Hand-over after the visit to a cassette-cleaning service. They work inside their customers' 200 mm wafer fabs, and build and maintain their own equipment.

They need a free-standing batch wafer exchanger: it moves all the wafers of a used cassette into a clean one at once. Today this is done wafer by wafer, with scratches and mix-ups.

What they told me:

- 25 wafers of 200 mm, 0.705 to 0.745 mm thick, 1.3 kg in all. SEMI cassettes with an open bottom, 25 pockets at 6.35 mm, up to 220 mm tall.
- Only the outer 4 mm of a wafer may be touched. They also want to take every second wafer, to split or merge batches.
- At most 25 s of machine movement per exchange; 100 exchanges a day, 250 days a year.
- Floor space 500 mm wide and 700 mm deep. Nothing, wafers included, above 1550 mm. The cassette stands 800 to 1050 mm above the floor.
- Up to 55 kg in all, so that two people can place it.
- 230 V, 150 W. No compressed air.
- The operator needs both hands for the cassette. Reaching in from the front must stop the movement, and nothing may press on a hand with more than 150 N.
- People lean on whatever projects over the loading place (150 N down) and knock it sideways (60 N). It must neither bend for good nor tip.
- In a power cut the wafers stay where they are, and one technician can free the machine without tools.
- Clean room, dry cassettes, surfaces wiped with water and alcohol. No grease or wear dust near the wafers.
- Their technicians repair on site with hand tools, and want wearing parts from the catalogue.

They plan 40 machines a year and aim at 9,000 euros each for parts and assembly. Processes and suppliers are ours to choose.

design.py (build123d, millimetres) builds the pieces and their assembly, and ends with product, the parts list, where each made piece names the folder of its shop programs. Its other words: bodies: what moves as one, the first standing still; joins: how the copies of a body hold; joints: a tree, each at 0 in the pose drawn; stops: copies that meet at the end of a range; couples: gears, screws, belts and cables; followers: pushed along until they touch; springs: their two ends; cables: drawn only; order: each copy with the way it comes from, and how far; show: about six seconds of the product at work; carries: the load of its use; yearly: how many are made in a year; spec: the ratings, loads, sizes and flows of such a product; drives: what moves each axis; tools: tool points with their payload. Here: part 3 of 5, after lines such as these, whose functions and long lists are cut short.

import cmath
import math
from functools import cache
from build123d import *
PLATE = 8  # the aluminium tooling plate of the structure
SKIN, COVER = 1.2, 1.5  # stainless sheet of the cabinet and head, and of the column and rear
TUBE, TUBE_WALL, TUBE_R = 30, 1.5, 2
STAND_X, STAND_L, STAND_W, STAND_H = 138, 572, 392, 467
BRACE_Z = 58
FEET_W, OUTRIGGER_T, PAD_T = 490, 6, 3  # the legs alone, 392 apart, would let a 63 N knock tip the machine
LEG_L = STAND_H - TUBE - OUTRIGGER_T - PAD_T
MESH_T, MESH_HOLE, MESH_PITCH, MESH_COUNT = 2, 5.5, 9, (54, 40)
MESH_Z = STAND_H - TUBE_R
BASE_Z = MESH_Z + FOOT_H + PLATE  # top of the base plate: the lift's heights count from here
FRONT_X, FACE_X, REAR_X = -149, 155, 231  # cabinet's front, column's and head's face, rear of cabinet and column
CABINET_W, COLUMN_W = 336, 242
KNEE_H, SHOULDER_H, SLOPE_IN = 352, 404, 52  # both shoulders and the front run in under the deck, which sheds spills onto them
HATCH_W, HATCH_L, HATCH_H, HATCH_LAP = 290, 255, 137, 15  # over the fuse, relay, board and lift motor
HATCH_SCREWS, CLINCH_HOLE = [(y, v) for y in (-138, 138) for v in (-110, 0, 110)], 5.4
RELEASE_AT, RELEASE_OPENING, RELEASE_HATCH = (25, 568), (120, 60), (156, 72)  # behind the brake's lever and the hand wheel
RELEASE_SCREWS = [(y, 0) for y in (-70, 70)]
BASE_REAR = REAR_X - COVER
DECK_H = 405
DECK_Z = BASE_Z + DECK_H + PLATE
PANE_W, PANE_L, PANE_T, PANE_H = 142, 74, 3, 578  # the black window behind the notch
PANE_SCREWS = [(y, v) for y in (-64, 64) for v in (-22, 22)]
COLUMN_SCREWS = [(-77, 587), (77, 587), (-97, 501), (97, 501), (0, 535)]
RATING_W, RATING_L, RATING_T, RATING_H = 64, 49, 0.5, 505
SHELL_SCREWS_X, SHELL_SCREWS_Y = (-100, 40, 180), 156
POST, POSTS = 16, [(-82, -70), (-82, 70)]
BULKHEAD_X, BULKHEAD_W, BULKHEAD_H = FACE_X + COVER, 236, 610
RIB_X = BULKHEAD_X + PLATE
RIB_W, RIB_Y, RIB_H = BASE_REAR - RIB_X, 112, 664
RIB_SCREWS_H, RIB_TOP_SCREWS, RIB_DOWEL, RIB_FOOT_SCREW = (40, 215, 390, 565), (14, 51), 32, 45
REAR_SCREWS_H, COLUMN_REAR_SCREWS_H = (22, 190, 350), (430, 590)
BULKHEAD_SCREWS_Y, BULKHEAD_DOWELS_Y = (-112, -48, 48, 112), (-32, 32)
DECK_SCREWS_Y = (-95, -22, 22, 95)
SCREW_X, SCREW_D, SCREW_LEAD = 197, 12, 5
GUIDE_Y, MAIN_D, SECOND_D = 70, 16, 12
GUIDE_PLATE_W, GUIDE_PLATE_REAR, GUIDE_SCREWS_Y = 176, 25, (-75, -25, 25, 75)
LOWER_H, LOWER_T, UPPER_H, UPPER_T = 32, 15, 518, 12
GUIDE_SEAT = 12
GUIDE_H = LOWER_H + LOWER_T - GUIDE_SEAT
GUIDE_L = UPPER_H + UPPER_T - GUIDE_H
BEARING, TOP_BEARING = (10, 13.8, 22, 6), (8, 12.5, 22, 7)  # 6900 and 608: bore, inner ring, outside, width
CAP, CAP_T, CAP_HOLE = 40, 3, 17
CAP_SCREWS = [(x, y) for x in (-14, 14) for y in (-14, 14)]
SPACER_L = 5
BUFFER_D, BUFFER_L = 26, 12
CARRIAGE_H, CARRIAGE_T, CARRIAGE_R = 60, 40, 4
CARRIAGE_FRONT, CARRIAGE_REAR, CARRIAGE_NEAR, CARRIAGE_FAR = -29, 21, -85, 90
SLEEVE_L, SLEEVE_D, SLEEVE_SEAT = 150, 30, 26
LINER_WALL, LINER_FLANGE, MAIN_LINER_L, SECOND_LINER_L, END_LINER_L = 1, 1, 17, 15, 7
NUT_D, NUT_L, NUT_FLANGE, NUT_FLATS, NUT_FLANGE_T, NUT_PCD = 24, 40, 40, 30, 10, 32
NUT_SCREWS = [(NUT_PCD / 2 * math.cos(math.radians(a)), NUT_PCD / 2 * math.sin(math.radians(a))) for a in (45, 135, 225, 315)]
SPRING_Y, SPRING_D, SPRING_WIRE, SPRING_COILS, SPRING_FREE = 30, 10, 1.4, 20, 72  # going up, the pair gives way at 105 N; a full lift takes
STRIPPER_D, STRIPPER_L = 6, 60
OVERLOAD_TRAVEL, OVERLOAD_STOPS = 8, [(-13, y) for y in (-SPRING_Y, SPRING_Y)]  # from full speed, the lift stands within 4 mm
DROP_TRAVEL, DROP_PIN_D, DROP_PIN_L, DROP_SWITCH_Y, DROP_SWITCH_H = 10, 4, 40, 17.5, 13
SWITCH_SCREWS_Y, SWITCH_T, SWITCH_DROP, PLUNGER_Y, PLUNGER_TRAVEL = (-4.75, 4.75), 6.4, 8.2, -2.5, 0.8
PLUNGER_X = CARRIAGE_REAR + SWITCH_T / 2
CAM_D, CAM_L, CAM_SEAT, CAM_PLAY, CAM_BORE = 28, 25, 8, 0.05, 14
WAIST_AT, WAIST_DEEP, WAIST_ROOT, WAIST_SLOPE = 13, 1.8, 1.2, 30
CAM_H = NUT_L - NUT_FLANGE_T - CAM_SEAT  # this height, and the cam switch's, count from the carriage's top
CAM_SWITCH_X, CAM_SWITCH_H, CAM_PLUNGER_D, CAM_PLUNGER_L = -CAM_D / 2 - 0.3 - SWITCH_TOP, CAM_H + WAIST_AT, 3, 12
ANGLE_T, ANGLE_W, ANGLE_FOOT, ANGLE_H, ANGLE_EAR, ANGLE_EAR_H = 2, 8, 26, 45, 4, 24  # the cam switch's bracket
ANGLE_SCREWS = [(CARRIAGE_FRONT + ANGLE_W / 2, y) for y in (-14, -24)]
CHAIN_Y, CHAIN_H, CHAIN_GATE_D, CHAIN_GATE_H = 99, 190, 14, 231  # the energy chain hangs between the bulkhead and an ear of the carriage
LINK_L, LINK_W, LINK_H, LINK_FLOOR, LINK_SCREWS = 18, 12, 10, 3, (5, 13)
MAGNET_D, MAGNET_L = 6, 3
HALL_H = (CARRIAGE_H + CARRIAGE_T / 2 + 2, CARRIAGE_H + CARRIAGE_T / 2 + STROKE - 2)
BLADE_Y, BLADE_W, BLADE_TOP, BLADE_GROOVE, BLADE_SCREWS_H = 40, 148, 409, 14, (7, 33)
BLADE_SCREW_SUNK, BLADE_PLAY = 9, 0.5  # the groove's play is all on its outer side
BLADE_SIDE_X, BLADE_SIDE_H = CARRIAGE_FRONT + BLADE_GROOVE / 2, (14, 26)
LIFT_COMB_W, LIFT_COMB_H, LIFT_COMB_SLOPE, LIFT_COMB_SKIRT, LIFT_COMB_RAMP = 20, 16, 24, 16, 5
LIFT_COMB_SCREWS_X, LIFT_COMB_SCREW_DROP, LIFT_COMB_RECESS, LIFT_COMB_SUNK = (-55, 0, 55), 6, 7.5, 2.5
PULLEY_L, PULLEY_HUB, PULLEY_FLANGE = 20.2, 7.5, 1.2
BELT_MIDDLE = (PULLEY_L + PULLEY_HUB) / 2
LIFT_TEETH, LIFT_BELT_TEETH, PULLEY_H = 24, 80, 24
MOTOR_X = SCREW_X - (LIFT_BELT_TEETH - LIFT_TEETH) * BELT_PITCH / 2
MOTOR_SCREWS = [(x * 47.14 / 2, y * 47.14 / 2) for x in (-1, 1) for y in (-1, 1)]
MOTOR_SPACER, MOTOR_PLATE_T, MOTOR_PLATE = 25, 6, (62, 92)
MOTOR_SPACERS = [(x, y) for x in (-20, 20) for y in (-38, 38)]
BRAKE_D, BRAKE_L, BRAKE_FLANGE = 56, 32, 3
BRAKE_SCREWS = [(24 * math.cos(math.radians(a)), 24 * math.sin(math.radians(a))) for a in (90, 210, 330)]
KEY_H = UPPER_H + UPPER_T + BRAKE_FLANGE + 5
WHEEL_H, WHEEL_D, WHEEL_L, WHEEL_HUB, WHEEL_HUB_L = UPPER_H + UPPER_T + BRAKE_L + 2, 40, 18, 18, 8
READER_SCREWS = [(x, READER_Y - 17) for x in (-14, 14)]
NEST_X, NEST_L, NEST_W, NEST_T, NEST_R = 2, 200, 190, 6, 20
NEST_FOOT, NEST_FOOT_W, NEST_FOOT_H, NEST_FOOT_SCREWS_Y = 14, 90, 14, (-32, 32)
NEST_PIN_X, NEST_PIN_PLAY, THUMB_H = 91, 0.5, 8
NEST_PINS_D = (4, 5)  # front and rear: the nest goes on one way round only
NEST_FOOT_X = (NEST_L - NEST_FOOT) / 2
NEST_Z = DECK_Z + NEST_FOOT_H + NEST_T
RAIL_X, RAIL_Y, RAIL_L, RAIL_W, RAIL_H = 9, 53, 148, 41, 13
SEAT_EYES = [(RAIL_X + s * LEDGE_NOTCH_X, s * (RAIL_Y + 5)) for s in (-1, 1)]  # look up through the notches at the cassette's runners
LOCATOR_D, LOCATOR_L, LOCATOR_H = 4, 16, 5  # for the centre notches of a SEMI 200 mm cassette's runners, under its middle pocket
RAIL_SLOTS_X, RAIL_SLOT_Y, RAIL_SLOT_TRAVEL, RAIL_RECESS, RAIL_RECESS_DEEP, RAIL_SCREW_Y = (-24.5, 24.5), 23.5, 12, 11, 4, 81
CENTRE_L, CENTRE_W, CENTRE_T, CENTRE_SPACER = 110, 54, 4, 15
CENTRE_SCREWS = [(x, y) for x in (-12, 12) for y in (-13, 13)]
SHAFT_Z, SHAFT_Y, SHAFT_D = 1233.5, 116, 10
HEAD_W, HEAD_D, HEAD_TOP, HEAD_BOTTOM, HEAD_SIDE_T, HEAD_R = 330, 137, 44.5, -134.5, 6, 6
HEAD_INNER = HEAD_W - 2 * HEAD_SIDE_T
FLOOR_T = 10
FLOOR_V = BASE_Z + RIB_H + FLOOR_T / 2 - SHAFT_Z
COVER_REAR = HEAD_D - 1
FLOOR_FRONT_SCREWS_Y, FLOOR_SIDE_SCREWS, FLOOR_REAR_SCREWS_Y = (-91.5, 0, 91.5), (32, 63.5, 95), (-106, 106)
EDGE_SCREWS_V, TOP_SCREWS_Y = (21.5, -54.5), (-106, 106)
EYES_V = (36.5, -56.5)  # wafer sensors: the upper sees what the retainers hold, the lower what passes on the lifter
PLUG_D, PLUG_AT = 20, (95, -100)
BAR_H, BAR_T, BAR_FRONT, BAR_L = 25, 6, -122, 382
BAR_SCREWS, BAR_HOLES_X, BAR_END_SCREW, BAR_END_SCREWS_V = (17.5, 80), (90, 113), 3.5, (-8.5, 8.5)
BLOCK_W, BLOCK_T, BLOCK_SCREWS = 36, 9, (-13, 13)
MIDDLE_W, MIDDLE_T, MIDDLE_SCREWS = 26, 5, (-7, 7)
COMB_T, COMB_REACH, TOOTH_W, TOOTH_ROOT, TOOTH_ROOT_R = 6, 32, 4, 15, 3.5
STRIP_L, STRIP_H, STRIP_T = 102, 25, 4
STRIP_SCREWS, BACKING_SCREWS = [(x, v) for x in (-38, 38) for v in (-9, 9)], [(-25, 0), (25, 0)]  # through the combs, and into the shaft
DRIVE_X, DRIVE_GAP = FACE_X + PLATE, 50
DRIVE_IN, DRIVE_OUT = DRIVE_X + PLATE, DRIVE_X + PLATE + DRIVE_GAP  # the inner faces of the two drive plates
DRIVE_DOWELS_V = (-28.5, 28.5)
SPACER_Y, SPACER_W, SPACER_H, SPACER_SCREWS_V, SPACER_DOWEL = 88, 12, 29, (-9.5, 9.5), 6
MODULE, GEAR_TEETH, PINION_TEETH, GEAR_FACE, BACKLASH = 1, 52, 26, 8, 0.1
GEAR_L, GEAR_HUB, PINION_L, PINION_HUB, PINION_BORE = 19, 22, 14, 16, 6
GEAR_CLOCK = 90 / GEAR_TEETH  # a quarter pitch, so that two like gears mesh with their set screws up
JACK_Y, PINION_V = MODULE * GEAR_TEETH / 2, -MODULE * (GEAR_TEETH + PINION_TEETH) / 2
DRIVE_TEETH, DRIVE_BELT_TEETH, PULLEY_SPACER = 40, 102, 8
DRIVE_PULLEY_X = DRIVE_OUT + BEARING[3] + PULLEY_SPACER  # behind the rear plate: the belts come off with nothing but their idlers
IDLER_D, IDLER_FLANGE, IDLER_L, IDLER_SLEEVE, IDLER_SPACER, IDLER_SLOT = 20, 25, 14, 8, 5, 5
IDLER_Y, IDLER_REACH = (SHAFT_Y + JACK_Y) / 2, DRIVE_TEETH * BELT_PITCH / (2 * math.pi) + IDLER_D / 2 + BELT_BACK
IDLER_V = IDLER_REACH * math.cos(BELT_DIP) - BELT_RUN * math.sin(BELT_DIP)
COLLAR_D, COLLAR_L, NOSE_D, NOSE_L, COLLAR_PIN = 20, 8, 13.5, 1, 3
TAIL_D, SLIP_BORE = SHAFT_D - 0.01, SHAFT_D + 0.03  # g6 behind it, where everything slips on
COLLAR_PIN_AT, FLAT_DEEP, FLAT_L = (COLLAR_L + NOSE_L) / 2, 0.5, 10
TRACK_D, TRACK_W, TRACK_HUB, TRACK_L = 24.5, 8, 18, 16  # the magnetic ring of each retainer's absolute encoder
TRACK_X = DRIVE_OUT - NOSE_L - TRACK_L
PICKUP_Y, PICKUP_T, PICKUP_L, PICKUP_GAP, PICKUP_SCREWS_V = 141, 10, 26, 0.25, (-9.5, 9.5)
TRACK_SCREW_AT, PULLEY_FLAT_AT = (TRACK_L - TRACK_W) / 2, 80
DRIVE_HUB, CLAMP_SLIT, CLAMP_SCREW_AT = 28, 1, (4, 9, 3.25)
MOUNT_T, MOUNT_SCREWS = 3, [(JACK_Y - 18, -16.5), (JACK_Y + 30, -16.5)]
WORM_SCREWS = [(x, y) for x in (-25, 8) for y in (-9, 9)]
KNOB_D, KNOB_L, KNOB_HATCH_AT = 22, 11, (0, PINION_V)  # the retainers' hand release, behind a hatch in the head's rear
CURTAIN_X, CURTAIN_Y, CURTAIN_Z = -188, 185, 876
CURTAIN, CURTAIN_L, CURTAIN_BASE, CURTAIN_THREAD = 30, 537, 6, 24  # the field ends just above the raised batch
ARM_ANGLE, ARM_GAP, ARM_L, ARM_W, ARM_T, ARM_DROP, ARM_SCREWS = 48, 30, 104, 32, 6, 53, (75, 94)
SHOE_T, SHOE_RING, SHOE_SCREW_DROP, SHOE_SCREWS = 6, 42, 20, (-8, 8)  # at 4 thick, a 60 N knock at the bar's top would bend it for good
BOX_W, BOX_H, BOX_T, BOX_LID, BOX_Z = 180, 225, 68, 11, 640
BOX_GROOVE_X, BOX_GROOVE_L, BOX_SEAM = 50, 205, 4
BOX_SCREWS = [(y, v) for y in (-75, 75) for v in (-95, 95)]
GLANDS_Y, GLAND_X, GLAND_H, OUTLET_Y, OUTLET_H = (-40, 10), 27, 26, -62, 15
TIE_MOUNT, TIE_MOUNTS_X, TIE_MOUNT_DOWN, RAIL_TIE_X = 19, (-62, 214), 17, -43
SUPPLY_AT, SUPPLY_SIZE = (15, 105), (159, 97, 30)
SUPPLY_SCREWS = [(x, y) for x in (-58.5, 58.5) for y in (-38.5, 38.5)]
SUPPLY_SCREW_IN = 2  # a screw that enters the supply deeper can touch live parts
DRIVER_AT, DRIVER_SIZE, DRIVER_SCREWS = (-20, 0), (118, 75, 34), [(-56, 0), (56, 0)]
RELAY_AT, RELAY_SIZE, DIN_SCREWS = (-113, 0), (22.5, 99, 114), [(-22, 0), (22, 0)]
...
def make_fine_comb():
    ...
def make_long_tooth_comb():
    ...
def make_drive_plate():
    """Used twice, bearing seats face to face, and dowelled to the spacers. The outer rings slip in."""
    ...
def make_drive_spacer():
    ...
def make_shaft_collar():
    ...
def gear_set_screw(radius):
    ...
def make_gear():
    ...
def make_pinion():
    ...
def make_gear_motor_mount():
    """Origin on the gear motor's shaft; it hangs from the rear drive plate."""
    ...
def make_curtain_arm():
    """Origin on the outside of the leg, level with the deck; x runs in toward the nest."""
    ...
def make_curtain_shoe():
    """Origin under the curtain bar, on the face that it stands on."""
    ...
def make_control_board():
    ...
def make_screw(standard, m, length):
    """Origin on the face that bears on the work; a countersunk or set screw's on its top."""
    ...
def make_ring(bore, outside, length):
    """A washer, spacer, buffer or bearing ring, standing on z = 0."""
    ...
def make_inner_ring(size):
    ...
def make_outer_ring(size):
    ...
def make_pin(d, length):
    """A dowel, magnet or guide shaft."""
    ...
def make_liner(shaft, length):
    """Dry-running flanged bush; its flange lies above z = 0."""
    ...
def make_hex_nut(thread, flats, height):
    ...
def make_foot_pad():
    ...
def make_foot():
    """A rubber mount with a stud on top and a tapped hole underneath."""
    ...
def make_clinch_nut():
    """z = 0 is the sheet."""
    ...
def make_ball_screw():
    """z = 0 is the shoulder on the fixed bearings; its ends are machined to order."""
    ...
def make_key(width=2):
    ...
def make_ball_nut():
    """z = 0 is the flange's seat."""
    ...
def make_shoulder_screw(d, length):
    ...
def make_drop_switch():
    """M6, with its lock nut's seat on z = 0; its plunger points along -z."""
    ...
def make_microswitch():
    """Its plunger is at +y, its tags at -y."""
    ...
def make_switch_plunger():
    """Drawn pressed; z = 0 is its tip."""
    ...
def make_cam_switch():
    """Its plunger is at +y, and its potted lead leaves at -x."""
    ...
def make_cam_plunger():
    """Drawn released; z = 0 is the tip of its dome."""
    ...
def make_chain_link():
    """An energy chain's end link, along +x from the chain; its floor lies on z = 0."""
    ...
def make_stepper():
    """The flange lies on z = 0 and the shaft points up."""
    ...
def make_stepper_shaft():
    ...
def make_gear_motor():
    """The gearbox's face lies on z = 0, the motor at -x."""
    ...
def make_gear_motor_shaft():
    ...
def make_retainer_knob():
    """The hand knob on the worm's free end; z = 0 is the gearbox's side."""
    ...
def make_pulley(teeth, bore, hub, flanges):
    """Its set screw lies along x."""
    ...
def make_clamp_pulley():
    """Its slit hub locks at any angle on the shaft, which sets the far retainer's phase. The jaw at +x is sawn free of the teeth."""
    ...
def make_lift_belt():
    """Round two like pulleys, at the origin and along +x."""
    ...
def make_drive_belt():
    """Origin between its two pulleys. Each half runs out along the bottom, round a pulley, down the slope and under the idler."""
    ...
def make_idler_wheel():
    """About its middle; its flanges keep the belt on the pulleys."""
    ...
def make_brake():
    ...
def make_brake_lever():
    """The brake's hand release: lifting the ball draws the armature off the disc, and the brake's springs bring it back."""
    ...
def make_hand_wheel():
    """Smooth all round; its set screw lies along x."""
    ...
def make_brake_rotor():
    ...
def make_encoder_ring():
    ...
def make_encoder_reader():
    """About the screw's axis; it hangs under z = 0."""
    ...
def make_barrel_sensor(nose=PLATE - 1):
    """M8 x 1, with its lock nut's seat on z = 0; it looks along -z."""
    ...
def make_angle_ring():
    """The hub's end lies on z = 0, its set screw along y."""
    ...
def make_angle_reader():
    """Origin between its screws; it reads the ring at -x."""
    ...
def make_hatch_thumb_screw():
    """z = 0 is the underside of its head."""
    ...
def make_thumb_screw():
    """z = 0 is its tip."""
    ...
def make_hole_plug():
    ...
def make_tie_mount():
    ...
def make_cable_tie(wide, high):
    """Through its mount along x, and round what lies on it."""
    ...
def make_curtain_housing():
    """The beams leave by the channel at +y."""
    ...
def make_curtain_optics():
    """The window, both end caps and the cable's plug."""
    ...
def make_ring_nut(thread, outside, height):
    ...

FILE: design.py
def make_curtain_controller():
    """Its back lies on z = 0, and its glands point along +y."""
    with BuildPart() as box:
        with BuildSketch():
            RectangleRounded(BOX_W - 3, BOX_H - 3, 4)
        extrude(amount=BOX_T - BOX_LID)
        with BuildSketch(Plane.XY.offset(BOX_T - BOX_LID)):
            RectangleRounded(BOX_W, BOX_H, 5)
        extrude(amount=BOX_LID)
        chamfer(box.edges().group_by(Axis.Z)[-1], 2)
        with facing(FAR, [(y, BOX_H / 2 - 1.5, GLAND_X) for y in GLANDS_Y]):
            add(make_hex_nut(7, 22, 7))
            add(turned((3.5, 0), (9, 0), (9, 10), (11.5, 10), (11.5, 20), (7, GLAND_H), (3.5, GLAND_H)))
        with facing(NEAR, [(OUTLET_Y, 1.5 - BOX_H / 2, GLAND_X)]):
            Cylinder(14, OUTLET_H, align=LOW)
        with Locations(at(OUTLET_Y - 8, BOX_H / 2 - 1.5, GLAND_X, FAR), at(1.5 - BOX_W / 2, 15, GLAND_X - 8, FRONT)):  # knock-outs
            add(turned((10, 0), (11, 0), (11, -1), (10, -1)), mode=Mode.SUBTRACT)
        with Locations(*[(s * (BOX_W - 3) / 2, 0, BOX_GROOVE_X) for s in SIDES]):  # the groove along each side
            Box(2, BOX_GROOVE_L, 2, mode=Mode.SUBTRACT)
        with Locations(*[(s * (BOX_W - 3) / 2, v * (BOX_H / 2 - 1.5 - BOX_SEAM), 0) for s in SIDES for v in SIDES]):  # seams of its ends
            Box(1.5, 0.8, BOX_T - BOX_LID, align=LOW, mode=Mode.SUBTRACT)
        with facing(DOWN, BOX_SCREWS, 0):
            Hole(2, 9)
    return box.part


def make_supply():
    """Its terminals are at +x, under their cover."""
    long, wide, high = SUPPLY_SIZE
    with BuildPart() as supply:
        Box(long, wide, high, align=LOW)
        with Locations((long / 2 - 8, 0, high - 13)):
            Box(17, wide, 13, align=LOW, mode=Mode.SUBTRACT)
            with GridLocations(1, 9.5, 1, 8):
                Box(15, 1.5, 8, align=LOW)
        with Locations((long / 2 - 8, 0, high - 5)):
            Box(18, wide - 20, 1.5, align=LOW)
        with Locations((-8, 0, high)):
            with GridLocations(1, 8, 1, 10):
                Box(120, 3, 2, mode=Mode.SUBTRACT)
        with facing(DOWN, SUPPLY_SCREWS, 0):
            Hole(1.5, 5)
    return supply.part


def make_stepper_driver():
    """Its terminal plugs are at -y."""
    long, wide, high = DRIVER_SIZE
    with BuildPart() as driver:
        Box(long, wide, 3, align=LOW)
        with BuildSketch():
            span(9 - long / 2, long / 2 - 9, 12 - wide / 2, wide / 2)
        extrude(amount=high)
        with Locations((-26, 6 - wide / 2, 3), (26, 6 - wide / 2, 3)):
            Box(34, 12, 20, align=LOW)
        with Locations(*DRIVER_SCREWS):
            clearance(4)
    return driver.part


def make_din_rail():
    """EN 60715 top-hat rail, 35 x 7.5, along x."""
    with BuildPart() as rail:
        with BuildSketch(Plane.YZ):
            Polygon((0, 0), (13.5, 0), (13.5, 6.5), (17.5, 6.5), (17.5, 7.5), (12.5, 7.5), (12.5, 1), (0, 1), align=None)
            mirror(about=Plane.YZ)
        extrude(amount=30, both=True)
        with Locations(*DIN_SCREWS):
            clearance(4)
    return rail.part


def make_rail_unit(long, wide, high):
    """A relay or terminal that hooks under the rail's lips; z = 0 is the rail's underside, and its wires go into the two steps."""
    with BuildPart() as unit:
        with BuildSketch(Plane.YZ):
            Polygon((0, 7.5), (17.6, 7.5), (17.6, 6.5), (16.9, 6.5), (18, 4), (wide / 2, 4), (wide / 2, high - 24), (wide / 2 - 14, high - 24), (wide / 2 - 14, high), (0, high), align=None)
            mirror(about=Plane.YZ)
        extrude(amount=long / 2, both=True)
    return unit.part


def make_inlet():
    """Its flange lies on z = 0; the cord plugs in from +z, under the switch."""
    wide, high = INLET_CUT
    with BuildPart() as inlet:
        with BuildSketch():
            RectangleRounded(wide + 3.5, high + 4, 2)
        extrude(amount=3)
        with BuildSketch():
            RectangleRounded(wide - 0.2, high - 0.2, 2)
        extrude(amount=-24)
        with BuildSketch(Plane.XZ):  # snaps
            Polygon((wide / 2 - 1, -COVER), (wide / 2 + 0.6, -COVER), (wide / 2 - 1, -9), align=None)
            mirror(about=Plane.YZ)
        extrude(amount=4, both=True)
        with BuildSketch(Plane.XY.offset(3)):
            with Locations((0, -13.5)):
                Polygon((-12.3, -8.3), (12.3, -8.3), (12.3, 3.3), (7.3, 8.3), (-7.3, 8.3), (-12.3, 3.3), align=None)
        extrude(amount=-16.5, mode=Mode.SUBTRACT)
        with Locations((-7, -15.5, -14), (7, -15.5, -14), (0, -11.5, -14)):
            Box(2, 4, 15.5, align=LOW)
        with Locations((0, 14, 3)):
            Box(18, 12, 3, align=LOW)
    return inlet.part


def make_stop_button():
    with BuildPart() as button:
        add(turned((0, 39), (20, 39), (20, 20), (9, 20), (9, 11), (14.75, 11), (14.75, 0), (11, 0), (11, -13), (0, -13)))
        fillet(button.edges().group_by(Axis.Z)[-1], 9)
        with Locations((0, 0, -30)):  # the two contact blocks
            Box(15, 15, 34)
    return button.part


def make_push_button():
    return turned((0, 2.3), (7.25, 2.3), (7.25, 2), (10, 2), (11, 0), (9.5, 0), (9.5, -16), (8, -16), (8, -30), (0, -30))


def make_standoff():
    with BuildPart() as standoff:
        with BuildSketch():
            RegularPolygon(2.75, 6, major_radius=False)
        extrude(amount=STANDOFF)
        Cylinder(1.5, 6, align=(Align.CENTER, Align.CENTER, Align.MAX))
        with Locations((0, 0, STANDOFF)):
            Hole(1.5, 6)
    return standoff.part


def make_plugged_socket(long, wide, high):
    """A keyed board header with its plug in it."""
    with BuildPart() as socket:
        Box(long, wide, 0.7 * high, align=LOW)
        Box(long - 2, wide - 1.5, high, align=LOW)
        with Locations((0, 1 - wide / 2, 0)):
            Box(2, 2, high, align=LOW)
    return socket.part


def plug_size(plug):
    series, pins, _ = PLUGS[plug]
    pitch, ends, wide, high, _ = SERIES[series]
    return (pins - 1) * pitch + ends, wide, high


def make_earth_tag():
    with BuildPart() as tag:
        with BuildSketch():
            Circle(4)
            span(0, 9, -2, 2)
            Circle(2.15, mode=Mode.SUBTRACT)
        extrude(amount=TAG_T)
        with Locations(at(8, 0, 2.5, REAR)):
            Cylinder(2.5, 10, align=LOW)
    return tag.part


def make_weld_stud():
    """M4 x 8, ISO 13918 PT; z = 0 is the sheet."""
    return turned((0, 0), (2.75, 0), (2.75, STUD_FLANGE), (1.8, STUD_FLANGE), (1.8, 2), (2, 2), (2, 7.6), (1.6, 8), (0, 8))


# ================================================================ where things stand
def on_base(points, h=0, way=UP):
    return [at(x, y, BASE_Z + h, way) for x, y in points]


def on_lift(points, h, way=UP):
    return on_base(shifted(points, (SCREW_X, 0)), h, way)


def on_column(x, points, way):
    return [at(x, y, BASE_Z + h, way) for y, h in points]


def on_head(x, points, way):
    return [at(x, y, SHAFT_Z + v, way) for y, v in points]


def on_head_sides(points, half):
    return [at(FACE_X + x, s * half, SHAFT_Z + v, (0, s, 0)) for s in SIDES for x, v in points]


def rib_points(heights):
    return [(s * RIB_Y, h) for s in SIDES for h in heights]


AXIS = [(0, 0)]

SHAFTS = [(-SHAFT_Y, 0), (SHAFT_Y, 0)]
SPINDLES = [(-SHAFT_Y, 0), (-JACK_Y, 0), (JACK_Y, 0), (SHAFT_Y, 0)]
SPACER_POINTS = [(s * SPACER_Y, v) for s in SIDES for v in SPACER_SCREWS_V]
CARRIAGE_TOP = CARRIAGE_H + CARRIAGE_T
MOTOR_H = MOTOR_SPACER + MOTOR_PLATE_T
FLAT_R = SHAFT_D / 2 - FLAT_DEEP
IDLERS, IDLER_X = [(s * IDLER_Y, IDLER_V) for s in SIDES], DRIVE_OUT + PLATE + IDLER_SPACER
BELT_X = IDLER_X + IDLER_L / 2
RAIL_Z = STAND_H - TUBE / 2
LEGS = [(STAND_X + a * (STAND_L - TUBE) / 2, b * (STAND_W - TUBE) / 2) for a in SIDES for b in SIDES]
RETAINERS = [Pos(0, y, SHAFT_Z) for y, _ in SHAFTS]
BACKINGS = [retainer * along(0, -COMB_T / 2, 0) for retainer in RETAINERS]
STRIPS = [retainer * at(0, COMB_T / 2, 0, FAR) for retainer in RETAINERS]
COMB_SEATS = [at(x, s * (BLADE_Y + LIFT_COMB_W / 2 - LIFT_COMB_SUNK), BASE_Z + BLADE_TOP - LIFT_COMB_SCREW_DROP, (0, s, 0)) for s in SIDES for x in LIFT_COMB_SCREWS_X]
HATCH_POINTS = shifted(HATCH_SCREWS, (0, HATCH_H))
UNDER_STAND = [at(x, y, MESH_Z - MESH_T, DOWN) for x, y in foot_places()]
GEARS = [across(DRIVE_OUT - GEAR_L, s * JACK_Y, SHAFT_Z) * Rot(0, 0, GEAR_CLOCK) for s in SIDES]
PINION = across(DRIVE_OUT - MOUNT_T - 1 - PINION_L, JACK_Y, SHAFT_Z + PINION_V) * Rot(0, 0, -90 / PINION_TEETH)
GEAR_MOTOR = at(DRIVE_OUT, JACK_Y, SHAFT_Z + PINION_V, FRONT, NEAR)
STEPPER = at(MOTOR_X, 0, BASE_Z + MOTOR_H, DOWN)
ARMS = [Pos(*arm_point(s, ARM_GAP), DECK_Z) * Rot(0, 0, -s * ARM_ANGLE) for s in SIDES]
SHOES = [Pos(CURTAIN_X, s * CURTAIN_Y, CURTAIN_Z) * Rot(0, 0, -s * ARM_ANGLE) for s in SIDES]
CURTAINS = [Pos(CURTAIN_X, s * CURTAIN_Y, CURTAIN_Z) * Rot(0, 0, 90 + 90 * s) for s in SIDES]
SHOULDER = Pos(0, SLOPE_IN - CABINET_W / 2, BASE_Z + SHOULDER_H) * Rot(90 - math.degrees(SLOPE), 0, 0)
SHOULDER_WAY = tuple(Plane(SHOULDER).z_dir)
BOARD = Pos(*BOARD_AT, BOARD_Z)
RAIL_TIES = [at(RAIL_TIE_X, s * STAND_W / 2, RAIL_Z, (0, s, 0), DOWN) for s in SIDES]
HARNESS_TIES = [at(SCREW_X, PLATE / 2 - RIB_Y, BASE_Z + h, FAR) for h in (215, 420)]
PICKUP_X, SWITCH_X = DRIVE_OUT - PICKUP_T / 2, SCREW_X + PLUNGER_X
TAG_H, CARRIAGE_TIE_H = CARRIAGE_TOP - SWITCH_DROP - 7, CARRIAGE_TOP - TIE_MOUNT / 2 - 0.5  # the overload switch's tags, and the tie of the leads beside it
LEAD_TIES = [at(BULKHEAD_X, CHAIN_Y, BASE_Z + CHAIN_H - 20, FRONT, NEAR), at(-57, 0, BASE_Z + DECK_H, DOWN, FAR), at(SCREW_X + CARRIAGE_REAR, GUIDE_Y, BASE_Z + CARRIAGE_TIE_H, REAR, UP)]
LINKS = [at(x, CHAIN_Y, BASE_Z + h, REAR, UP) for x, h in ((RIB_X, CHAIN_H), (SCREW_X + CARRIAGE_REAR, CARRIAGE_H))]
CAM_SWITCH = at(SCREW_X + CAM_SWITCH_X, -SWITCH_T / 2, BASE_Z + CARRIAGE_TOP + CAM_SWITCH_H, FAR, UP)
CAM_TIP = (SCREW_X - CAM_D / 2 + WAIST_DEEP, 0, BASE_Z + CARRIAGE_TOP + CAM_H + WAIST_AT)
RELEASE_POINTS = shifted(RELEASE_SCREWS, RELEASE_AT)
KNOB_HATCH_POINTS = shifted(RELEASE_SCREWS, KNOB_HATCH_AT)
DRIVE_PULLEYS = [at(DRIVE_PULLEY_X + PULLEY_L, y, SHAFT_Z, FRONT, UP) for y, _ in SPINDLES]
STUDS = [at(BASE_REAR, INLET_Y, BASE_Z + STUD_H, FRONT, DOWN), at(STUD_X, CABINET_W / 2 - SKIN, BASE_Z + STUD_H, NEAR, FRONT)]
EARTHS = on_base(EARTHS_AT) + [stud * Pos(0, 0, STUD_FLANGE) for stud in STUDS]


def socket_turn(place):
    """Sockets along the board's short edges lie across it."""
    return 0 if abs(place[1]) > BOARD_W / 3 else 90


# name: standard, thread, length, places. A driver comes at each along its z axis; the shell's take a spanner from the side too.
# Set screws, the lock nut, and all screws on what moves go in with medium threadlocker, which the joins leave out
SCREWS = {
    "Post screw": ("ISO10642", 6, 20, on_base(POSTS, -PLATE, DOWN) + on_base(POSTS, DECK_H + PLATE)),
    "Base screw": ("ISO10642", 4, 16, on_base([(BULKHEAD_X + PLATE / 2, y) for y in BULKHEAD_SCREWS_Y] + [(RIB_X + RIB_FOOT_SCREW, s * RIB_Y) for s in SIDES], -PLATE, DOWN)),
    "Rib screw": ("ISO10642", 4, 16, on_column(BULKHEAD_X, rib_points(RIB_SCREWS_H), FRONT)),
    "Guide plate screw": ("ISO10642", 4, 16, on_column(BULKHEAD_X, [(y, h) for y in GUIDE_SCREWS_Y for h in (LOWER_H + LOWER_T / 2, UPPER_H + UPPER_T / 2)], FRONT)),
    "Deck screw": ("ISO4762", 4, 16, on_column(RIB_X, [(y, DECK_H + PLATE / 2) for y in DECK_SCREWS_Y], REAR)),
    "Shell screw": ("ISO4017", 4, 8, on_base([(x, s * SHELL_SCREWS_Y) for x in SHELL_SCREWS_X for s in SIDES], -PLATE - SKIN, DOWN)),
    "Hatch screw": ("ISO7380", 4, 8, on_column(FRONT_X - SKIN, HATCH_POINTS, FRONT)),
    "Foot screw": ("ISO7380", 5, 8, [place * Pos(0, 0, 1) for place in UNDER_STAND]),
    "Rear cover screw": ("ISO7380", 3, 8, on_column(REAR_X, rib_points(REAR_SCREWS_H + COLUMN_REAR_SCREWS_H), REAR)),
    "Column screw": ("ISO7380", 3, 8, on_column(FACE_X, COLUMN_SCREWS, FRONT)),
    "Window screw": ("ISO7045", 3, 8, on_column(RIB_X + PANE_T, shifted(PANE_SCREWS, (0, PANE_H)), REAR)),
    "Cap screw": ("ISO4762", 3, 12, on_lift(CAP_SCREWS, LOWER_H + LOWER_T + CAP_T)),
    "Guide set screw": ("ISO4026", 4, 12, [at(SCREW_X + d / 2 + 12, y, BASE_Z + h, REAR) for h in (GUIDE_H + GUIDE_SEAT / 2, UPPER_H + UPPER_T / 2) for y, d in ((GUIDE_Y, MAIN_D), (-GUIDE_Y, SECOND_D))]),
    "Switch setting screw": ("ISO4026", 4, 8, on_lift([(PLUNGER_X, PLUNGER_Y)], CARRIAGE_TOP + PLATE)),
    "Switch screw": ("ISO4762", 2, 10, on_column(SCREW_X + CARRIAGE_REAR + SWITCH_T, [(y, CARRIAGE_TOP - SWITCH_DROP) for y in SWITCH_SCREWS_Y], REAR)),
    "Cam switch screw": ("ISO4762", 2, 10, [CAM_SWITCH * Pos(x, 0, SWITCH_T) for x in SWITCH_SCREWS_Y]),
    "Bracket screw": ("ISO4762", 3, 8, on_lift(ANGLE_SCREWS, CARRIAGE_TOP + ANGLE_T)),
    "Link screw": ("ISO10642", 3, 8, [link * Pos(x, 0, LINK_FLOOR) for link in LINKS for x in LINK_SCREWS]),
    "Blade side screw": ("ISO4762", 4, 16, [at(SCREW_X + BLADE_SIDE_X, s * (BLADE_Y + PLATE / 2), BASE_Z + CARRIAGE_H + h, (0, s, 0)) for s in SIDES for h in BLADE_SIDE_H]),
    "Blade screw": ("ISO4762", 4, 40, on_column(SCREW_X + CARRIAGE_REAR - BLADE_SCREW_SUNK, [(s * BLADE_Y, CARRIAGE_H + h) for s in SIDES for h in BLADE_SCREWS_H], REAR)),
    "Lifter comb screw": ("ISO7380", 3, 10, [place * Pos(0, 0, 0.5) for place in COMB_SEATS]),
    "Brake screw": ("ISO4762", 3, 40, on_lift(BRAKE_SCREWS, UPPER_H + UPPER_T + BRAKE_L)),
    "Wheel set screw": ("ISO4026", 4, 5, [at(SCREW_X + 8.5, 0, BASE_Z + WHEEL_H + WHEEL_HUB_L / 2, REAR)]),
    "Reader screw": ("ISO4762", 3, 16, on_lift(READER_SCREWS, UPPER_H - 10, DOWN)),
    "Ring set screw": ("ISO4026", 4, 5, [at(SCREW_X + SCREW_D / 2 + 5, 0, BASE_Z + UPPER_H - 15, REAR)]),
    "Lift pulley set screw": ("ISO4026", 4, 4, [at(x + 7.5, 0, BASE_Z + PULLEY_H - PULLEY_HUB / 2, REAR) for x in (SCREW_X, MOTOR_X)]),
    "Motor screw": ("ISO4762", 4, 10, on_base(shifted(MOTOR_SCREWS, (MOTOR_X, 0)), MOTOR_H + 5)),
    "Motor plate screw": ("ISO4762", 4, 40, on_base(shifted(MOTOR_SPACERS, (MOTOR_X, 0)), MOTOR_H + 0.8)),
    "Nest foot screw": ("ISO10642", 4, 16, [at(NEST_X + s * NEST_FOOT_X, y, NEST_Z) for s in SIDES for y in NEST_FOOT_SCREWS_Y]),
    "Rail screw": ("ISO1580", 4, 16, [at(RAIL_X + x, s * RAIL_SCREW_Y, NEST_Z + RAIL_H - RAIL_RECESS_DEEP + 0.8) for s in SIDES for x in RAIL_SLOTS_X]),
    "Centre plate screw": ("ISO7380", 3, 25, [at(RAIL_X + x, y, DECK_Z + CENTRE_SPACER + CENTRE_T) for x, y in CENTRE_SCREWS]),
    "Floor screw": ("ISO4762", 4, 16, on_base([(RIB_X + x, s * RIB_Y) for s in SIDES for x in RIB_TOP_SCREWS], RIB_H + FLOOR_T - 4)),
    "Head front screw": ("ISO4762", 4, 12, on_head(FACE_X + 4.5, [(y, FLOOR_V) for y in FLOOR_FRONT_SCREWS_Y], FRONT)),
    "Spacer front screw": ("ISO4762", 4, 20, on_head(FACE_X + 4.5, SPACER_POINTS, FRONT)),
    "Spacer rear screw": ("ISO4762", 4, 16, on_head(DRIVE_OUT + PLATE, SPACER_POINTS, REAR)),
    "Head edge screw": ("ISO10642", 3, 12, on_head_sides([(PLATE / 2, v) for v in EDGE_SCREWS_V], HEAD_W / 2)),
    "Head side screw": ("ISO10642", 4, 16, on_head_sides([(x, FLOOR_V) for x in FLOOR_SIDE_SCREWS], HEAD_W / 2)),
    "Head cover screw": ("ISO7380", 3, 6, on_head(FACE_X + PLATE / 2, [(y, HEAD_TOP) for y in TOP_SCREWS_Y], UP) + on_head(FACE_X + COVER_REAR, [(y, FLOOR_V) for y in FLOOR_REAR_SCREWS_Y], REAR)),
    "Side bar screw": ("ISO10642", 4, 12, on_head_sides([(x, 0) for x in BAR_SCREWS], HEAD_W / 2 + BAR_T)),
    "Crossbar screw": ("ISO10642", 3, 12, on_head_sides([(BAR_FRONT + BAR_END_SCREW - FACE_X, v) for v in BAR_END_SCREWS_V], HEAD_W / 2 + BAR_T)),
    "End block screw": ("ISO4762", 3, 8, on_head(BAR_FRONT + BAR_T + BLOCK_T - 4, [(y + dy, 0) for y, _ in SHAFTS for dy in BLOCK_SCREWS], REAR)),
    "Centre block screw": ("ISO10642", 3, 8, on_head(BAR_FRONT + BAR_T + MIDDLE_T, [(y, 0) for y in MIDDLE_SCREWS], REAR)),
    "Backing screw": ("ISO10642", 3, 8, [strip * Pos(x, v, STRIP_T) for strip in BACKINGS for x, v in BACKING_SCREWS]),
    "Strip screw": ("ISO10642", 3, 14, [strip * Pos(x, v, STRIP_T) for strip in STRIPS for x, v in STRIP_SCREWS]),
    "Idler screw": ("ISO4762", 5, 35, on_head(IDLER_X + IDLER_L, IDLERS, REAR)),
    "Drive pulley set screw": ("ISO4026", 4, 8, on_head(DRIVE_PULLEY_X + PULLEY_L - PULLEY_HUB / 2, [(y, FLAT_R + 8) for y, _ in SPINDLES[:3]], UP)),
    "Pulley clamp screw": ("ISO4762", 3, 12, [DRIVE_PULLEYS[3] * at(*CLAMP_SCREW_AT, REAR)]),
    "Gear set screw": ("ISO4026", 4, 6, [gear * gear_set_screw(FLAT_R + 6) for gear in GEARS]),
    "Angle ring set screw": ("ISO4026", 4, 5, on_head(TRACK_X + TRACK_SCREW_AT, [(y, FLAT_R + 5) for y, _ in SHAFTS], UP)),
    "Pinion set screw": ("ISO4026", 4, 5, [PINION * at(PINION_BORE / 2 - FLAT_DEEP + 5, 0, (GEAR_FACE + PINION_L) / 2, REAR)]),
    "Gear motor screw": ("ISO10642", 3, 8, [GEAR_MOTOR * Pos(x, y, MOUNT_T) for x, y in WORM_SCREWS]),
    "Mount screw": ("ISO4762", 3, 12, on_head(DRIVE_OUT + PLATE, MOUNT_SCREWS, REAR)),
    "Angle reader screw": ("ISO4762", 3, 16, on_head(DRIVE_OUT + PLATE, [(s * PICKUP_Y, v) for s in SIDES for v in PICKUP_SCREWS_V], REAR)),
    "Arm screw": ("ISO7380", 5, 12, [arm * Pos(x, 0, ARM_T) for arm in ARMS for x in ARM_SCREWS]),
    "Shoe screw": ("ISO7380", 5, 12, [shoe * at(ARM_GAP - SHOE_T, y, -SHOE_SCREW_DROP, FRONT) for shoe in SHOES for y in SHOE_SCREWS]),
    "Controller screw": ("ISO7380", 4, 8, [at(BASE_REAR, y, BOX_Z + v, FRONT) for y, v in BOX_SCREWS]),
    "Supply screw": ("ISO10642", 3, PLATE + SUPPLY_SCREW_IN, on_base(shifted(SUPPLY_SCREWS, SUPPLY_AT), -PLATE, DOWN)),
    "Driver screw": ("ISO4762", 4, 10, on_base(shifted(DRIVER_SCREWS, DRIVER_AT), 3)),
    "DIN rail screw": ("ISO7380", 4, 8, on_base(shifted(DIN_SCREWS, RELAY_AT), 1)),
    "Earth screw": ("ISO7380", 4, 8, on_base(EARTHS_AT, TOOTHED_T + TAG_T)),
    "Board screw": ("ISO7045", 3, 6, [BOARD * Pos(x, y) for x, y in BOARD_SCREWS]),
}


def screws(name):
    standard, m, length, places = SCREWS[name]
    return [place * make_screw(standard, m, length) for place in places]


def copies(places, piece):
    return [place * piece for place in places]


def plugs(plug):
    places = [SOCKETS[name] for name in PLUGS[plug][2]]
    return copies([BOARD * Pos(*p) * Rot(0, 0, socket_turn(p)) for p in places], make_plugged_socket(*plug_size(plug)))


if __name__ == "__main__":
    assembly = Compound(children=[
        *copies([Pos(STAND_X, 0, RAIL_Z) * Rot(0, 0, a) * Pos(0, (TUBE - STAND_W) / 2) for a in (0, 180)], make_long_rail()),  # Long rail
        *copies([Pos(STAND_X, 0, RAIL_Z) * Rot(0, 0, a) * Pos(0, (TUBE - STAND_L) / 2) for a in (-90, 90)], make_short_rail()),  # Short rail
        *copies([Pos(x, y, PAD_T + OUTRIGGER_T + LEG_L / 2) * Rot(0, 90, 0) for x, y in LEGS], make_leg()),  # Leg
        *copies([Pos(x, 0, BRACE_Z) * Rot(0, 0, 90) for x, _ in LEGS[::2]], make_end_brace()),  # End brace
        Pos(STAND_X, 0, BRACE_Z) * make_middle_brace(),  # Middle brace-1
        Pos(STAND_X, 0, MESH_Z - MESH_T) * make_perforated_top(),  # Perforated top-1
        *copies([Pos(x, y, PAD_T) * Rot(0, 0, 90 - math.copysign(90, y)) for x, y in LEGS], make_outrigger()),  # Outrigger
        *copies([Pos(x, math.copysign((FEET_W - TUBE) / 2, y)) for x, y in LEGS], make_foot_pad()),  # Foot pad
        Pos(0, 0, BASE_Z - PLATE) * make_base_plate(),  # Base plate-1
        *copies(on_base(foot_places(), -PLATE), make_foot()),  # Foot
        *copies(UNDER_STAND, make_ring(5.3, 15, 1)),  # Foot washer
        *copies([Pos(x, y, BASE_Z + DECK_H / 2) * Rot(0, 90, 0) for x, y in POSTS], make_post()),  # Post
        across(BULKHEAD_X, 0, BASE_Z) * make_bulkhead(),  # Bulkhead-1
        *copies(on_base([(BULKHEAD_X + PLATE / 2, y) for y in BULKHEAD_DOWELS_Y], -PLATE), make_pin(4, 16)),  # Bulkhead dowel
        *copies([along(RIB_X, s * RIB_Y + PLATE / 2, BASE_Z) for s in SIDES], make_column_rib()),  # Column rib
        *copies(on_base([(RIB_X + RIB_DOWEL, s * RIB_Y) for s in SIDES], RIB_H - 8), make_pin(4, 16)),  # Rib dowel
        Pos(0, 0, BASE_Z + DECK_H) * make_deck(),  # Deck-1
        Pos(FRONT_X, -CABINET_W / 2, BASE_Z) * make_near_side(),  # Near side-1
        Pos(FRONT_X, CABINET_W / 2, BASE_Z) * make_far_side(),  # Far side-1
        Pos(FRONT_X, 0, BASE_Z) * make_front_panel(),  # Front panel-1
        across(FRONT_X - SKIN, 0, BASE_Z + HATCH_H) * make_hatch(),  # Hatch-1
        *copies(on_column(FRONT_X + SKIN, HATCH_POINTS, REAR), make_clinch_nut()),  # Hatch nut
        across(BASE_REAR, 0, BASE_Z) * make_rear_cover(),  # Rear cover-1
        Pos(FACE_X, 0, BASE_Z) * make_column_cover(),  # Column cover-1
        across(BASE_REAR, 0, BASE_Z) * make_column_rear_cover(),  # Column rear cover-1
        *copies([across(REAR_X, RELEASE_AT[0], BASE_Z + RELEASE_AT[1]), across(FACE_X + COVER_REAR, KNOB_HATCH_AT[0], SHAFT_Z + KNOB_HATCH_AT[1])], make_release_hatch()),  # Release hatch
        *copies(on_column(BASE_REAR, RELEASE_POINTS, FRONT) + on_head(FACE_X + COVER_REAR - SKIN, KNOB_HATCH_POINTS, FRONT), make_clinch_nut()),  # Release hatch nut
        *copies(on_column(REAR_X + SKIN, RELEASE_POINTS, REAR) + on_head(FACE_X + COVER_REAR + SKIN, KNOB_HATCH_POINTS, REAR), make_hatch_thumb_screw()),  # Release thumb screw
        at(FACE_X, 0, BASE_Z + RATING_H, FRONT) * make_rating_plate(),  # Rating plate-1
        across(RIB_X, 0, BASE_Z + PANE_H) * make_column_window(),  # Column window-1
        *copies(on_lift(AXIS, LOWER_H), make_lower_plate()),  # Lower plate
        *copies(on_lift(AXIS, UPPER_H), make_upper_plate()),  # Upper plate
        *copies(on_lift(AXIS, LOWER_H + LOWER_T), make_bearing_cap()),  # Bearing cap
        *copies([Pos(SCREW_X, 0, BASE_Z + LOWER_H + LOWER_T - k * BEARING[3]) for k in (2, 1)], make_outer_ring(BEARING)),  # Fixed bearing outer
        *copies([Pos(SCREW_X, 0, BASE_Z + LOWER_H + LOWER_T - k * BEARING[3]) for k in (2, 1)], make_inner_ring(BEARING)),  # Fixed bearing inner
        *copies(on_lift(AXIS, UPPER_H), make_outer_ring(TOP_BEARING)),  # Top bearing outer
        *copies(on_lift(AXIS, UPPER_H), make_inner_ring(TOP_BEARING)),  # Top bearing inner
        *copies(on_lift(AXIS, LOWER_H + LOWER_T - 2 * BEARING[3] - SPACER_L), make_ring(10.1, NOSE_D, SPACER_L)),  # Bearing spacer
        *copies(on_lift(AXIS, LOWER_H + LOWER_T - 2 * BEARING[3] - SPACER_L - 5), make_hex_nut(10, 16, 5)),  # Lock nut
        *copies(on_lift(AXIS, LOWER_H + LOWER_T), make_ball_screw()),  # Ball screw
        *copies(on_lift(AXIS, CARRIAGE_TOP), make_ball_nut()),  # Ball nut
        *copies(on_lift([(0, GUIDE_Y)], GUIDE_H), make_pin(MAIN_D, GUIDE_L)),  # Main shaft
        *copies(on_lift([(0, -GUIDE_Y)], GUIDE_H), make_pin(SECOND_D, GUIDE_L)),  # Second shaft
        *copies([Pos(SCREW_X, GUIDE_Y, BASE_Z + h) for h in (LOWER_H + LOWER_T, UPPER_H - BUFFER_L)], make_ring(0.975 * MAIN_D, BUFFER_D, BUFFER_L)),  # Buffer
        *copies(on_lift(AXIS, CARRIAGE_H), make_carriage()),  # Carriage
        *copies(on_lift([(0, GUIDE_Y)], CARRIAGE_H), make_guide_sleeve()),  # Guide sleeve
        *copies(on_lift([(0, GUIDE_Y)], CARRIAGE_H, DOWN) + on_lift([(0, GUIDE_Y)], CARRIAGE_H + SLEEVE_L), make_liner(MAIN_D, MAIN_LINER_L)),  # Main liner
        *copies(on_lift([(0, -GUIDE_Y)], CARRIAGE_TOP), make_liner(SECOND_D, SECOND_LINER_L)),  # Second liner
        *copies(on_lift(AXIS, CARRIAGE_TOP), make_nut_plate()),  # Nut plate
        *copies(on_lift([(0, s * SPRING_Y) for s in SIDES], CARRIAGE_TOP + PLATE), make_overload_spring()),  # Overload spring
        *copies(on_lift([(0, s * SPRING_Y) for s in SIDES], CARRIAGE_TOP), make_shoulder_screw(STRIPPER_D, STRIPPER_L)),  # Shoulder screw
        *copies(on_lift(OVERLOAD_STOPS, CARRIAGE_TOP), make_shoulder_screw(STRIPPER_D, PLATE + OVERLOAD_TRAVEL)),  # Stop screw
        *copies(on_lift(NUT_SCREWS[::2], CARRIAGE_TOP - DROP_PIN_L), make_drop_spring()),  # Drop spring
        *copies(on_lift(NUT_SCREWS[::2], CARRIAGE_TOP, DOWN), make_shoulder_screw(DROP_PIN_D, DROP_PIN_L)),  # Nut screw
        *copies(on_lift(NUT_SCREWS[1::2], CARRIAGE_TOP, DOWN), make_shoulder_screw(DROP_PIN_D, NUT_FLANGE_T + DROP_TRAVEL)),  # Nut stop screw
        *copies(on_lift([(0, DROP_SWITCH_Y)], CARRIAGE_TOP + PLATE), make_drop_switch()),  # Drop switch
        *copies(on_lift([(0, DROP_SWITCH_Y)], CARRIAGE_TOP, DOWN), make_switch_plunger()),  # Drop plunger
        across(SCREW_X + CARRIAGE_REAR, 0, BASE_Z + CARRIAGE_TOP - SWITCH_DROP) * make_microswitch(),  # Overload switch-1
        Pos(SWITCH_X, PLUNGER_Y, BASE_Z + CARRIAGE_TOP) * make_switch_plunger(),  # Switch plunger-1
        *copies(on_lift(AXIS, CARRIAGE_TOP + CAM_H), make_cam_sleeve()),  # Cam sleeve
        *copies(on_lift(AXIS, CARRIAGE_TOP), make_switch_bracket()),  # Switch bracket
        CAM_SWITCH * make_cam_switch(),  # Cam switch-1
        at(*CAM_TIP, REAR) * make_cam_plunger(),  # Cam plunger-1
        *copies(LINKS, make_chain_link()),  # Chain link
        across(SCREW_X + CARRIAGE_FRONT, -GUIDE_Y, BASE_Z + CARRIAGE_H + CARRIAGE_T / 2) * make_pin(MAGNET_D, MAGNET_L),  # Magnet-1
        *copies(on_column(BULKHEAD_X, [(-GUIDE_Y, h) for h in HALL_H], FRONT), make_barrel_sensor()),  # Hall sensor

        *copies([along(0, s * BLADE_Y + PLATE / 2, BASE_Z + CARRIAGE_H) for s in SIDES], make_blade()),  # Blade
        *copies([Pos(0, s * BLADE_Y, BASE_Z + BLADE_TOP) * Rot(0, 0, 90 - 90 * s) for s in SIDES], make_lifter_comb()),  # Lifter comb
        *copies(COMB_SEATS, make_ring(3.2, 7, 0.5)),  # Lifter comb washer
        *copies(on_lift(AXIS, UPPER_H + UPPER_T), make_brake()),  # Brake
        *copies(on_lift(AXIS, UPPER_H + UPPER_T), make_brake_rotor()),  # Brake rotor
        *copies(on_lift(AXIS, UPPER_H + UPPER_T), make_brake_lever()),  # Brake lever
        *copies(on_lift(AXIS, WHEEL_H), make_hand_wheel()),  # Hand wheel
        across(SCREW_X + 2.8, 0, BASE_Z + KEY_H) * make_key(),  # Key-1
        *copies(on_lift(AXIS, UPPER_H - 1, DOWN), make_encoder_ring()),  # Encoder ring
        *copies(on_lift(AXIS, UPPER_H), make_encoder_reader()),  # Encoder reader
        *copies(on_base([(SCREW_X, 0), (MOTOR_X, 0)], PULLEY_H, DOWN), make_pulley(LIFT_TEETH, 8, 16, 2)),  # Lift pulley
        Pos(MOTOR_X, 0, BASE_Z + PULLEY_H - BELT_MIDDLE) * make_lift_belt(),  # Lift belt-1
        STEPPER * make_stepper(),  # Stepper-1
        STEPPER * make_stepper_shaft(),  # Stepper shaft-1
        Pos(MOTOR_X, 0, BASE_Z + MOTOR_SPACER) * make_motor_plate(),  # Motor plate-1
        *copies(on_base(shifted(MOTOR_SPACERS, (MOTOR_X, 0))), make_ring(4.3, 10, MOTOR_SPACER)),  # Motor spacer
        *copies(on_base(shifted(MOTOR_SPACERS, (MOTOR_X, 0)), MOTOR_H), make_ring(4.3, 9, 0.8)),  # Motor washer
        Pos(NEST_X, 0, NEST_Z - NEST_T) * make_nest_plate(),  # Nest plate-1
        Pos(NEST_X - NEST_FOOT_X, 0, DECK_Z) * Rot(0, 0, -90) * make_nest_foot(),  # Nest foot-1
        Pos(NEST_X + NEST_FOOT_X, 0, DECK_Z) * Rot(0, 0, 90) * make_rear_nest_foot(),  # Rear nest foot-1
        Pos(NEST_X - NEST_PIN_X, 0, DECK_Z - PLATE) * make_pin(NEST_PINS_D[0], 20),  # Nest pin-1
        Pos(NEST_X + NEST_PIN_X, 0, DECK_Z - PLATE) * make_pin(NEST_PINS_D[1], 20),  # Rear nest pin-1
        *copies([at(NEST_X + s * (NEST_PIN_X + d / 2), 0, DECK_Z + THUMB_H, (s, 0, 0)) for s, d in zip(SIDES, NEST_PINS_D)], make_thumb_screw()),  # Thumb screw
        *copies([Pos(RAIL_X, s * RAIL_Y, NEST_Z) * Rot(0, 0, 90 - 90 * s) for s in SIDES], make_nest_rail()),  # Nest rail
        *copies([at(0, s * RAIL_Y, NEST_Z + LOCATOR_H, (0, s, 0)) for s in SIDES], make_pin(LOCATOR_D, LOCATOR_L)),  # Locating pin
        *copies([place * Pos(0, 0, -0.8) for place in SCREWS["Rail screw"][3]], make_ring(4.3, 9, 0.8)),  # Rail washer
        Pos(RAIL_X, 0, DECK_Z + CENTRE_SPACER) * make_centre_plate(),  # Centre plate-1
        *copies([Pos(RAIL_X + x, y, DECK_Z) for x, y in CENTRE_SCREWS], make_ring(3.2, 7, CENTRE_SPACER)),  # Centre spacer
        at(RAIL_X, 0, DECK_Z - PLATE, DOWN) * make_barrel_sensor(CASSETTE_NOSE),  # Cassette sensor-1
        *copies(on_base(SEAT_EYES, DECK_H, DOWN), make_barrel_sensor()),  # Seat sensor
        Pos(DRIVE_X, 0, BASE_Z + RIB_H) * make_head_floor(),  # Head floor-1
        across(FACE_X, 0, SHAFT_Z) * make_head_front(),  # Head front-1
        along(FACE_X, -HEAD_INNER / 2, SHAFT_Z) * make_near_head_side(),  # Near head side-1
        at(FACE_X, HEAD_INNER / 2, SHAFT_Z, FAR) * make_far_head_side(),  # Far head side-1
        Pos(FACE_X, 0, SHAFT_Z) * make_head_cover(),  # Head cover-1
        at(FACE_X + PLUG_AT[0], PLUG_AT[1], SHAFT_Z + HEAD_BOTTOM, DOWN) * make_hole_plug(),  # Hole plug-1
        *copies(on_head(FACE_X, SHAFTS, REAR), make_head_bush()),  # Head bush
        *copies(on_head(DRIVE_X, [(0, v) for v in EYES_V], REAR), make_barrel_sensor()),  # Wafer sensor
        *copies(on_head_sides([(BAR_FRONT - FACE_X, 0)], HEAD_W / 2), make_side_bar()),  # Side bar
        across(BAR_FRONT, 0, SHAFT_Z) * make_crossbar(),  # Crossbar-1
        *copies(on_head(BAR_FRONT + BAR_T, SHAFTS, REAR), make_end_block()),  # End block
        *copies(on_head(BAR_FRONT + BAR_T + BLOCK_T, SHAFTS, REAR), make_liner(SHAFT_D, END_LINER_L)),  # End liner
        across(BAR_FRONT + BAR_T, 0, SHAFT_Z) * make_centre_block(),  # Centre block-1
        *copies(RETAINERS, make_retainer_shaft()),  # Retainer shaft
        *copies(BACKINGS, make_backing_strip()),  # Backing strip
        *copies(STRIPS, make_clamp_strip()),  # Clamp strip
        *copies([retainer * Rot(90, 0, 0) for retainer in RETAINERS], make_fine_comb()),  # Fine comb
        *copies([retainer * Rot(-90, 0, 0) for retainer in RETAINERS], make_long_tooth_comb()),  # Long tooth comb
        *copies([across(DRIVE_X, 0, SHAFT_Z), at(DRIVE_OUT + PLATE, 0, SHAFT_Z, FRONT, NEAR)], make_drive_plate()),  # Drive plate
        *copies(on_head(FACE_X + 2, [(-SHAFT_Y, v) for v in DRIVE_DOWELS_V], REAR), make_pin(3, 12)),  # Drive dowel
        *copies([along(DRIVE_IN + DRIVE_GAP / 2, s * SPACER_Y, SHAFT_Z) for s in SIDES], make_drive_spacer()),  # Drive spacer
        *copies([at(x, s * SPACER_Y, SHAFT_Z, way) for s in SIDES for x, way in ((DRIVE_X + 2, REAR), (DRIVE_OUT + PLATE - 2, FRONT))], make_pin(SPACER_DOWEL, 16)),  # Spacer dowel
        *copies(on_head(DRIVE_IN, SPINDLES, FRONT) + on_head(DRIVE_OUT, SPINDLES, REAR), make_outer_ring(BEARING)),  # Drive bearing outer
        *copies(on_head(DRIVE_IN, SPINDLES, FRONT) + on_head(DRIVE_OUT, SPINDLES, REAR), make_inner_ring(BEARING)),  # Drive bearing inner
        *copies([Pos(DRIVE_IN, s * JACK_Y, SHAFT_Z) for s in SIDES], make_jack_shaft()),  # Jack shaft
        *copies([at(DRIVE_IN + COLLAR_L, y, SHAFT_Z, FRONT, NEAR) for y, _ in SPINDLES], make_shaft_collar()),  # Shaft collar
        *copies([Pos(DRIVE_IN + COLLAR_PIN_AT, y, SHAFT_Z - COLLAR_D / 2) for y, _ in SPINDLES], make_pin(COLLAR_PIN, COLLAR_D)),  # Collar pin
        *copies(on_head(DRIVE_OUT + BEARING[3], SPINDLES, REAR), make_ring(10.1, NOSE_D, PULLEY_SPACER)),  # Pulley spacer
        *copies(DRIVE_PULLEYS[:3], make_pulley(DRIVE_TEETH, SLIP_BORE, DRIVE_HUB, 1)),  # Drive pulley
        DRIVE_PULLEYS[3] * make_clamp_pulley(),  # Clamp pulley-1
        *copies(on_head(BELT_X, [(y, 0) for y, _ in IDLERS], REAR), make_drive_belt()),  # Drive belt
        *copies(on_head(BELT_X, IDLERS, REAR), make_idler_wheel()),  # Idler wheel
        *copies(on_head(IDLER_X, IDLERS, REAR), make_ring(5.05, IDLER_SLEEVE, IDLER_L)),  # Idler sleeve
        *copies(on_head(DRIVE_OUT + PLATE, IDLERS, REAR), make_ring(5.3, 10, IDLER_SPACER)),  # Idler spacer
        *copies(on_head(DRIVE_OUT, IDLERS, FRONT), make_ring(5.3, 10, 1)),  # Idler washer
        *copies(on_head(DRIVE_OUT - 1, IDLERS, FRONT), make_hex_nut(5, 8, 4.7)),  # Idler nut
        *copies(GEARS, make_gear()),  # Gear
        PINION * make_pinion(),  # Pinion-1
        *copies(on_head(TRACK_X, SHAFTS, REAR), make_angle_ring()),  # Angle ring
        *copies(on_head(TRACK_X + TRACK_L, SHAFTS, REAR), make_ring(10.1, NOSE_D, NOSE_L)),  # Ring spacer
        *copies([at(DRIVE_OUT, s * PICKUP_Y, SHAFT_Z, FRONT, (0, s, 0)) for s in SIDES], make_angle_reader()),  # Angle reader
        across(DRIVE_OUT - MOUNT_T, JACK_Y, SHAFT_Z + PINION_V) * make_gear_motor_mount(),  # Gear motor mount-1
        GEAR_MOTOR * make_gear_motor(),  # Gear motor-1
        GEAR_MOTOR * Rot(0, 0, 180 + 90 / PINION_TEETH) * make_gear_motor_shaft(),  # Gear motor shaft-1
        GEAR_MOTOR * at(14.5, 0, -12.5, REAR) * make_retainer_knob(),  # Retainer knob-1
        *copies(ARMS, make_curtain_arm()),  # Curtain arm
        *copies(SHOES, make_curtain_shoe()),  # Curtain shoe
        *copies(CURTAINS, make_curtain_housing()),  # Curtain housing
        *copies(CURTAINS, make_curtain_optics()),  # Curtain optics
        *copies([bar * Pos(0, 0, -SHOE_T) for bar in CURTAINS], make_ring_nut(CURTAIN_THREAD, 30, 12)),  # Curtain nut
        across(REAR_X, 0, BOX_Z) * make_curtain_controller(),  # Curtain controller-1
        *copies([SHOULDER * Pos(x, -TIE_MOUNT_DOWN) for x in TIE_MOUNTS_X] + RAIL_TIES + HARNESS_TIES + LEAD_TIES, make_tie_mount()),  # Tie mount
        *copies(RAIL_TIES, make_cable_tie(10, 10.8)),  # Cable tie
        *copies(HARNESS_TIES, make_cable_tie(16, 12.8)),  # Harness tie
        *copies(LEAD_TIES, make_cable_tie(10, 7.2)),  # Lead tie
        *copies(on_base([SUPPLY_AT]), make_supply()),  # Supply
        *copies(on_base([DRIVER_AT]), make_stepper_driver()),  # Stepper driver
        *copies(on_base([RELAY_AT]), make_din_rail()),  # DIN rail
        *copies(on_base([RELAY_AT]), make_rail_unit(*RELAY_SIZE)),  # Safety relay
        *copies(on_base([(FUSE_X, RELAY_AT[1])]), make_rail_unit(*FUSE_SIZE)),  # Fuse terminal
        *copies(STUDS, make_weld_stud()),  # Earth stud
        *copies(EARTHS, make_ring(4.3, 8, TOOTHED_T)),  # Earth washer
        *copies([place * Pos(0, 0, TOOTHED_T) for place in EARTHS], make_earth_tag()),  # Earth tag
        *copies([place * Pos(0, 0, TOOTHED_T + TAG_T) for place in EARTHS[3:]], make_hex_nut(4, 7, 3.2)),  # Earth nut
        *copies(on_base(shifted(BOARD_SCREWS, BOARD_AT)), make_standoff()),  # Standoff
        BOARD * Pos(0, 0, -BOARD_T) * make_control_board(),  # Control board-1
        *plugs("Brake plug"),  # Brake plug
        *plugs("Sensor plug"),  # Sensor plug
        *plugs("Signal plug"),  # Signal plug
        *plugs("Release plug"),  # Release plug
        *plugs("Retainer plug"),  # Retainer plug
        *plugs("Second channel plug"),  # Second channel plug
        *plugs("First channel plug"),  # First channel plug
        *plugs("First relay plug"),  # First relay plug
        *plugs("Second relay plug"),  # Second relay plug
        *plugs("Encoder plug"),  # Encoder plug
        *plugs("Step plug"),  # Step plug
        *copies([BOARD * Pos(*p) for p in POWER_SOCKETS.values()], make_plugged_socket(12.2, 8.6, POWER_SOCKET_H)),  # Power plug
        across(REAR_X, INLET_Y, BASE_Z + INLET_H) * make_inlet(),  # Mains inlet-1
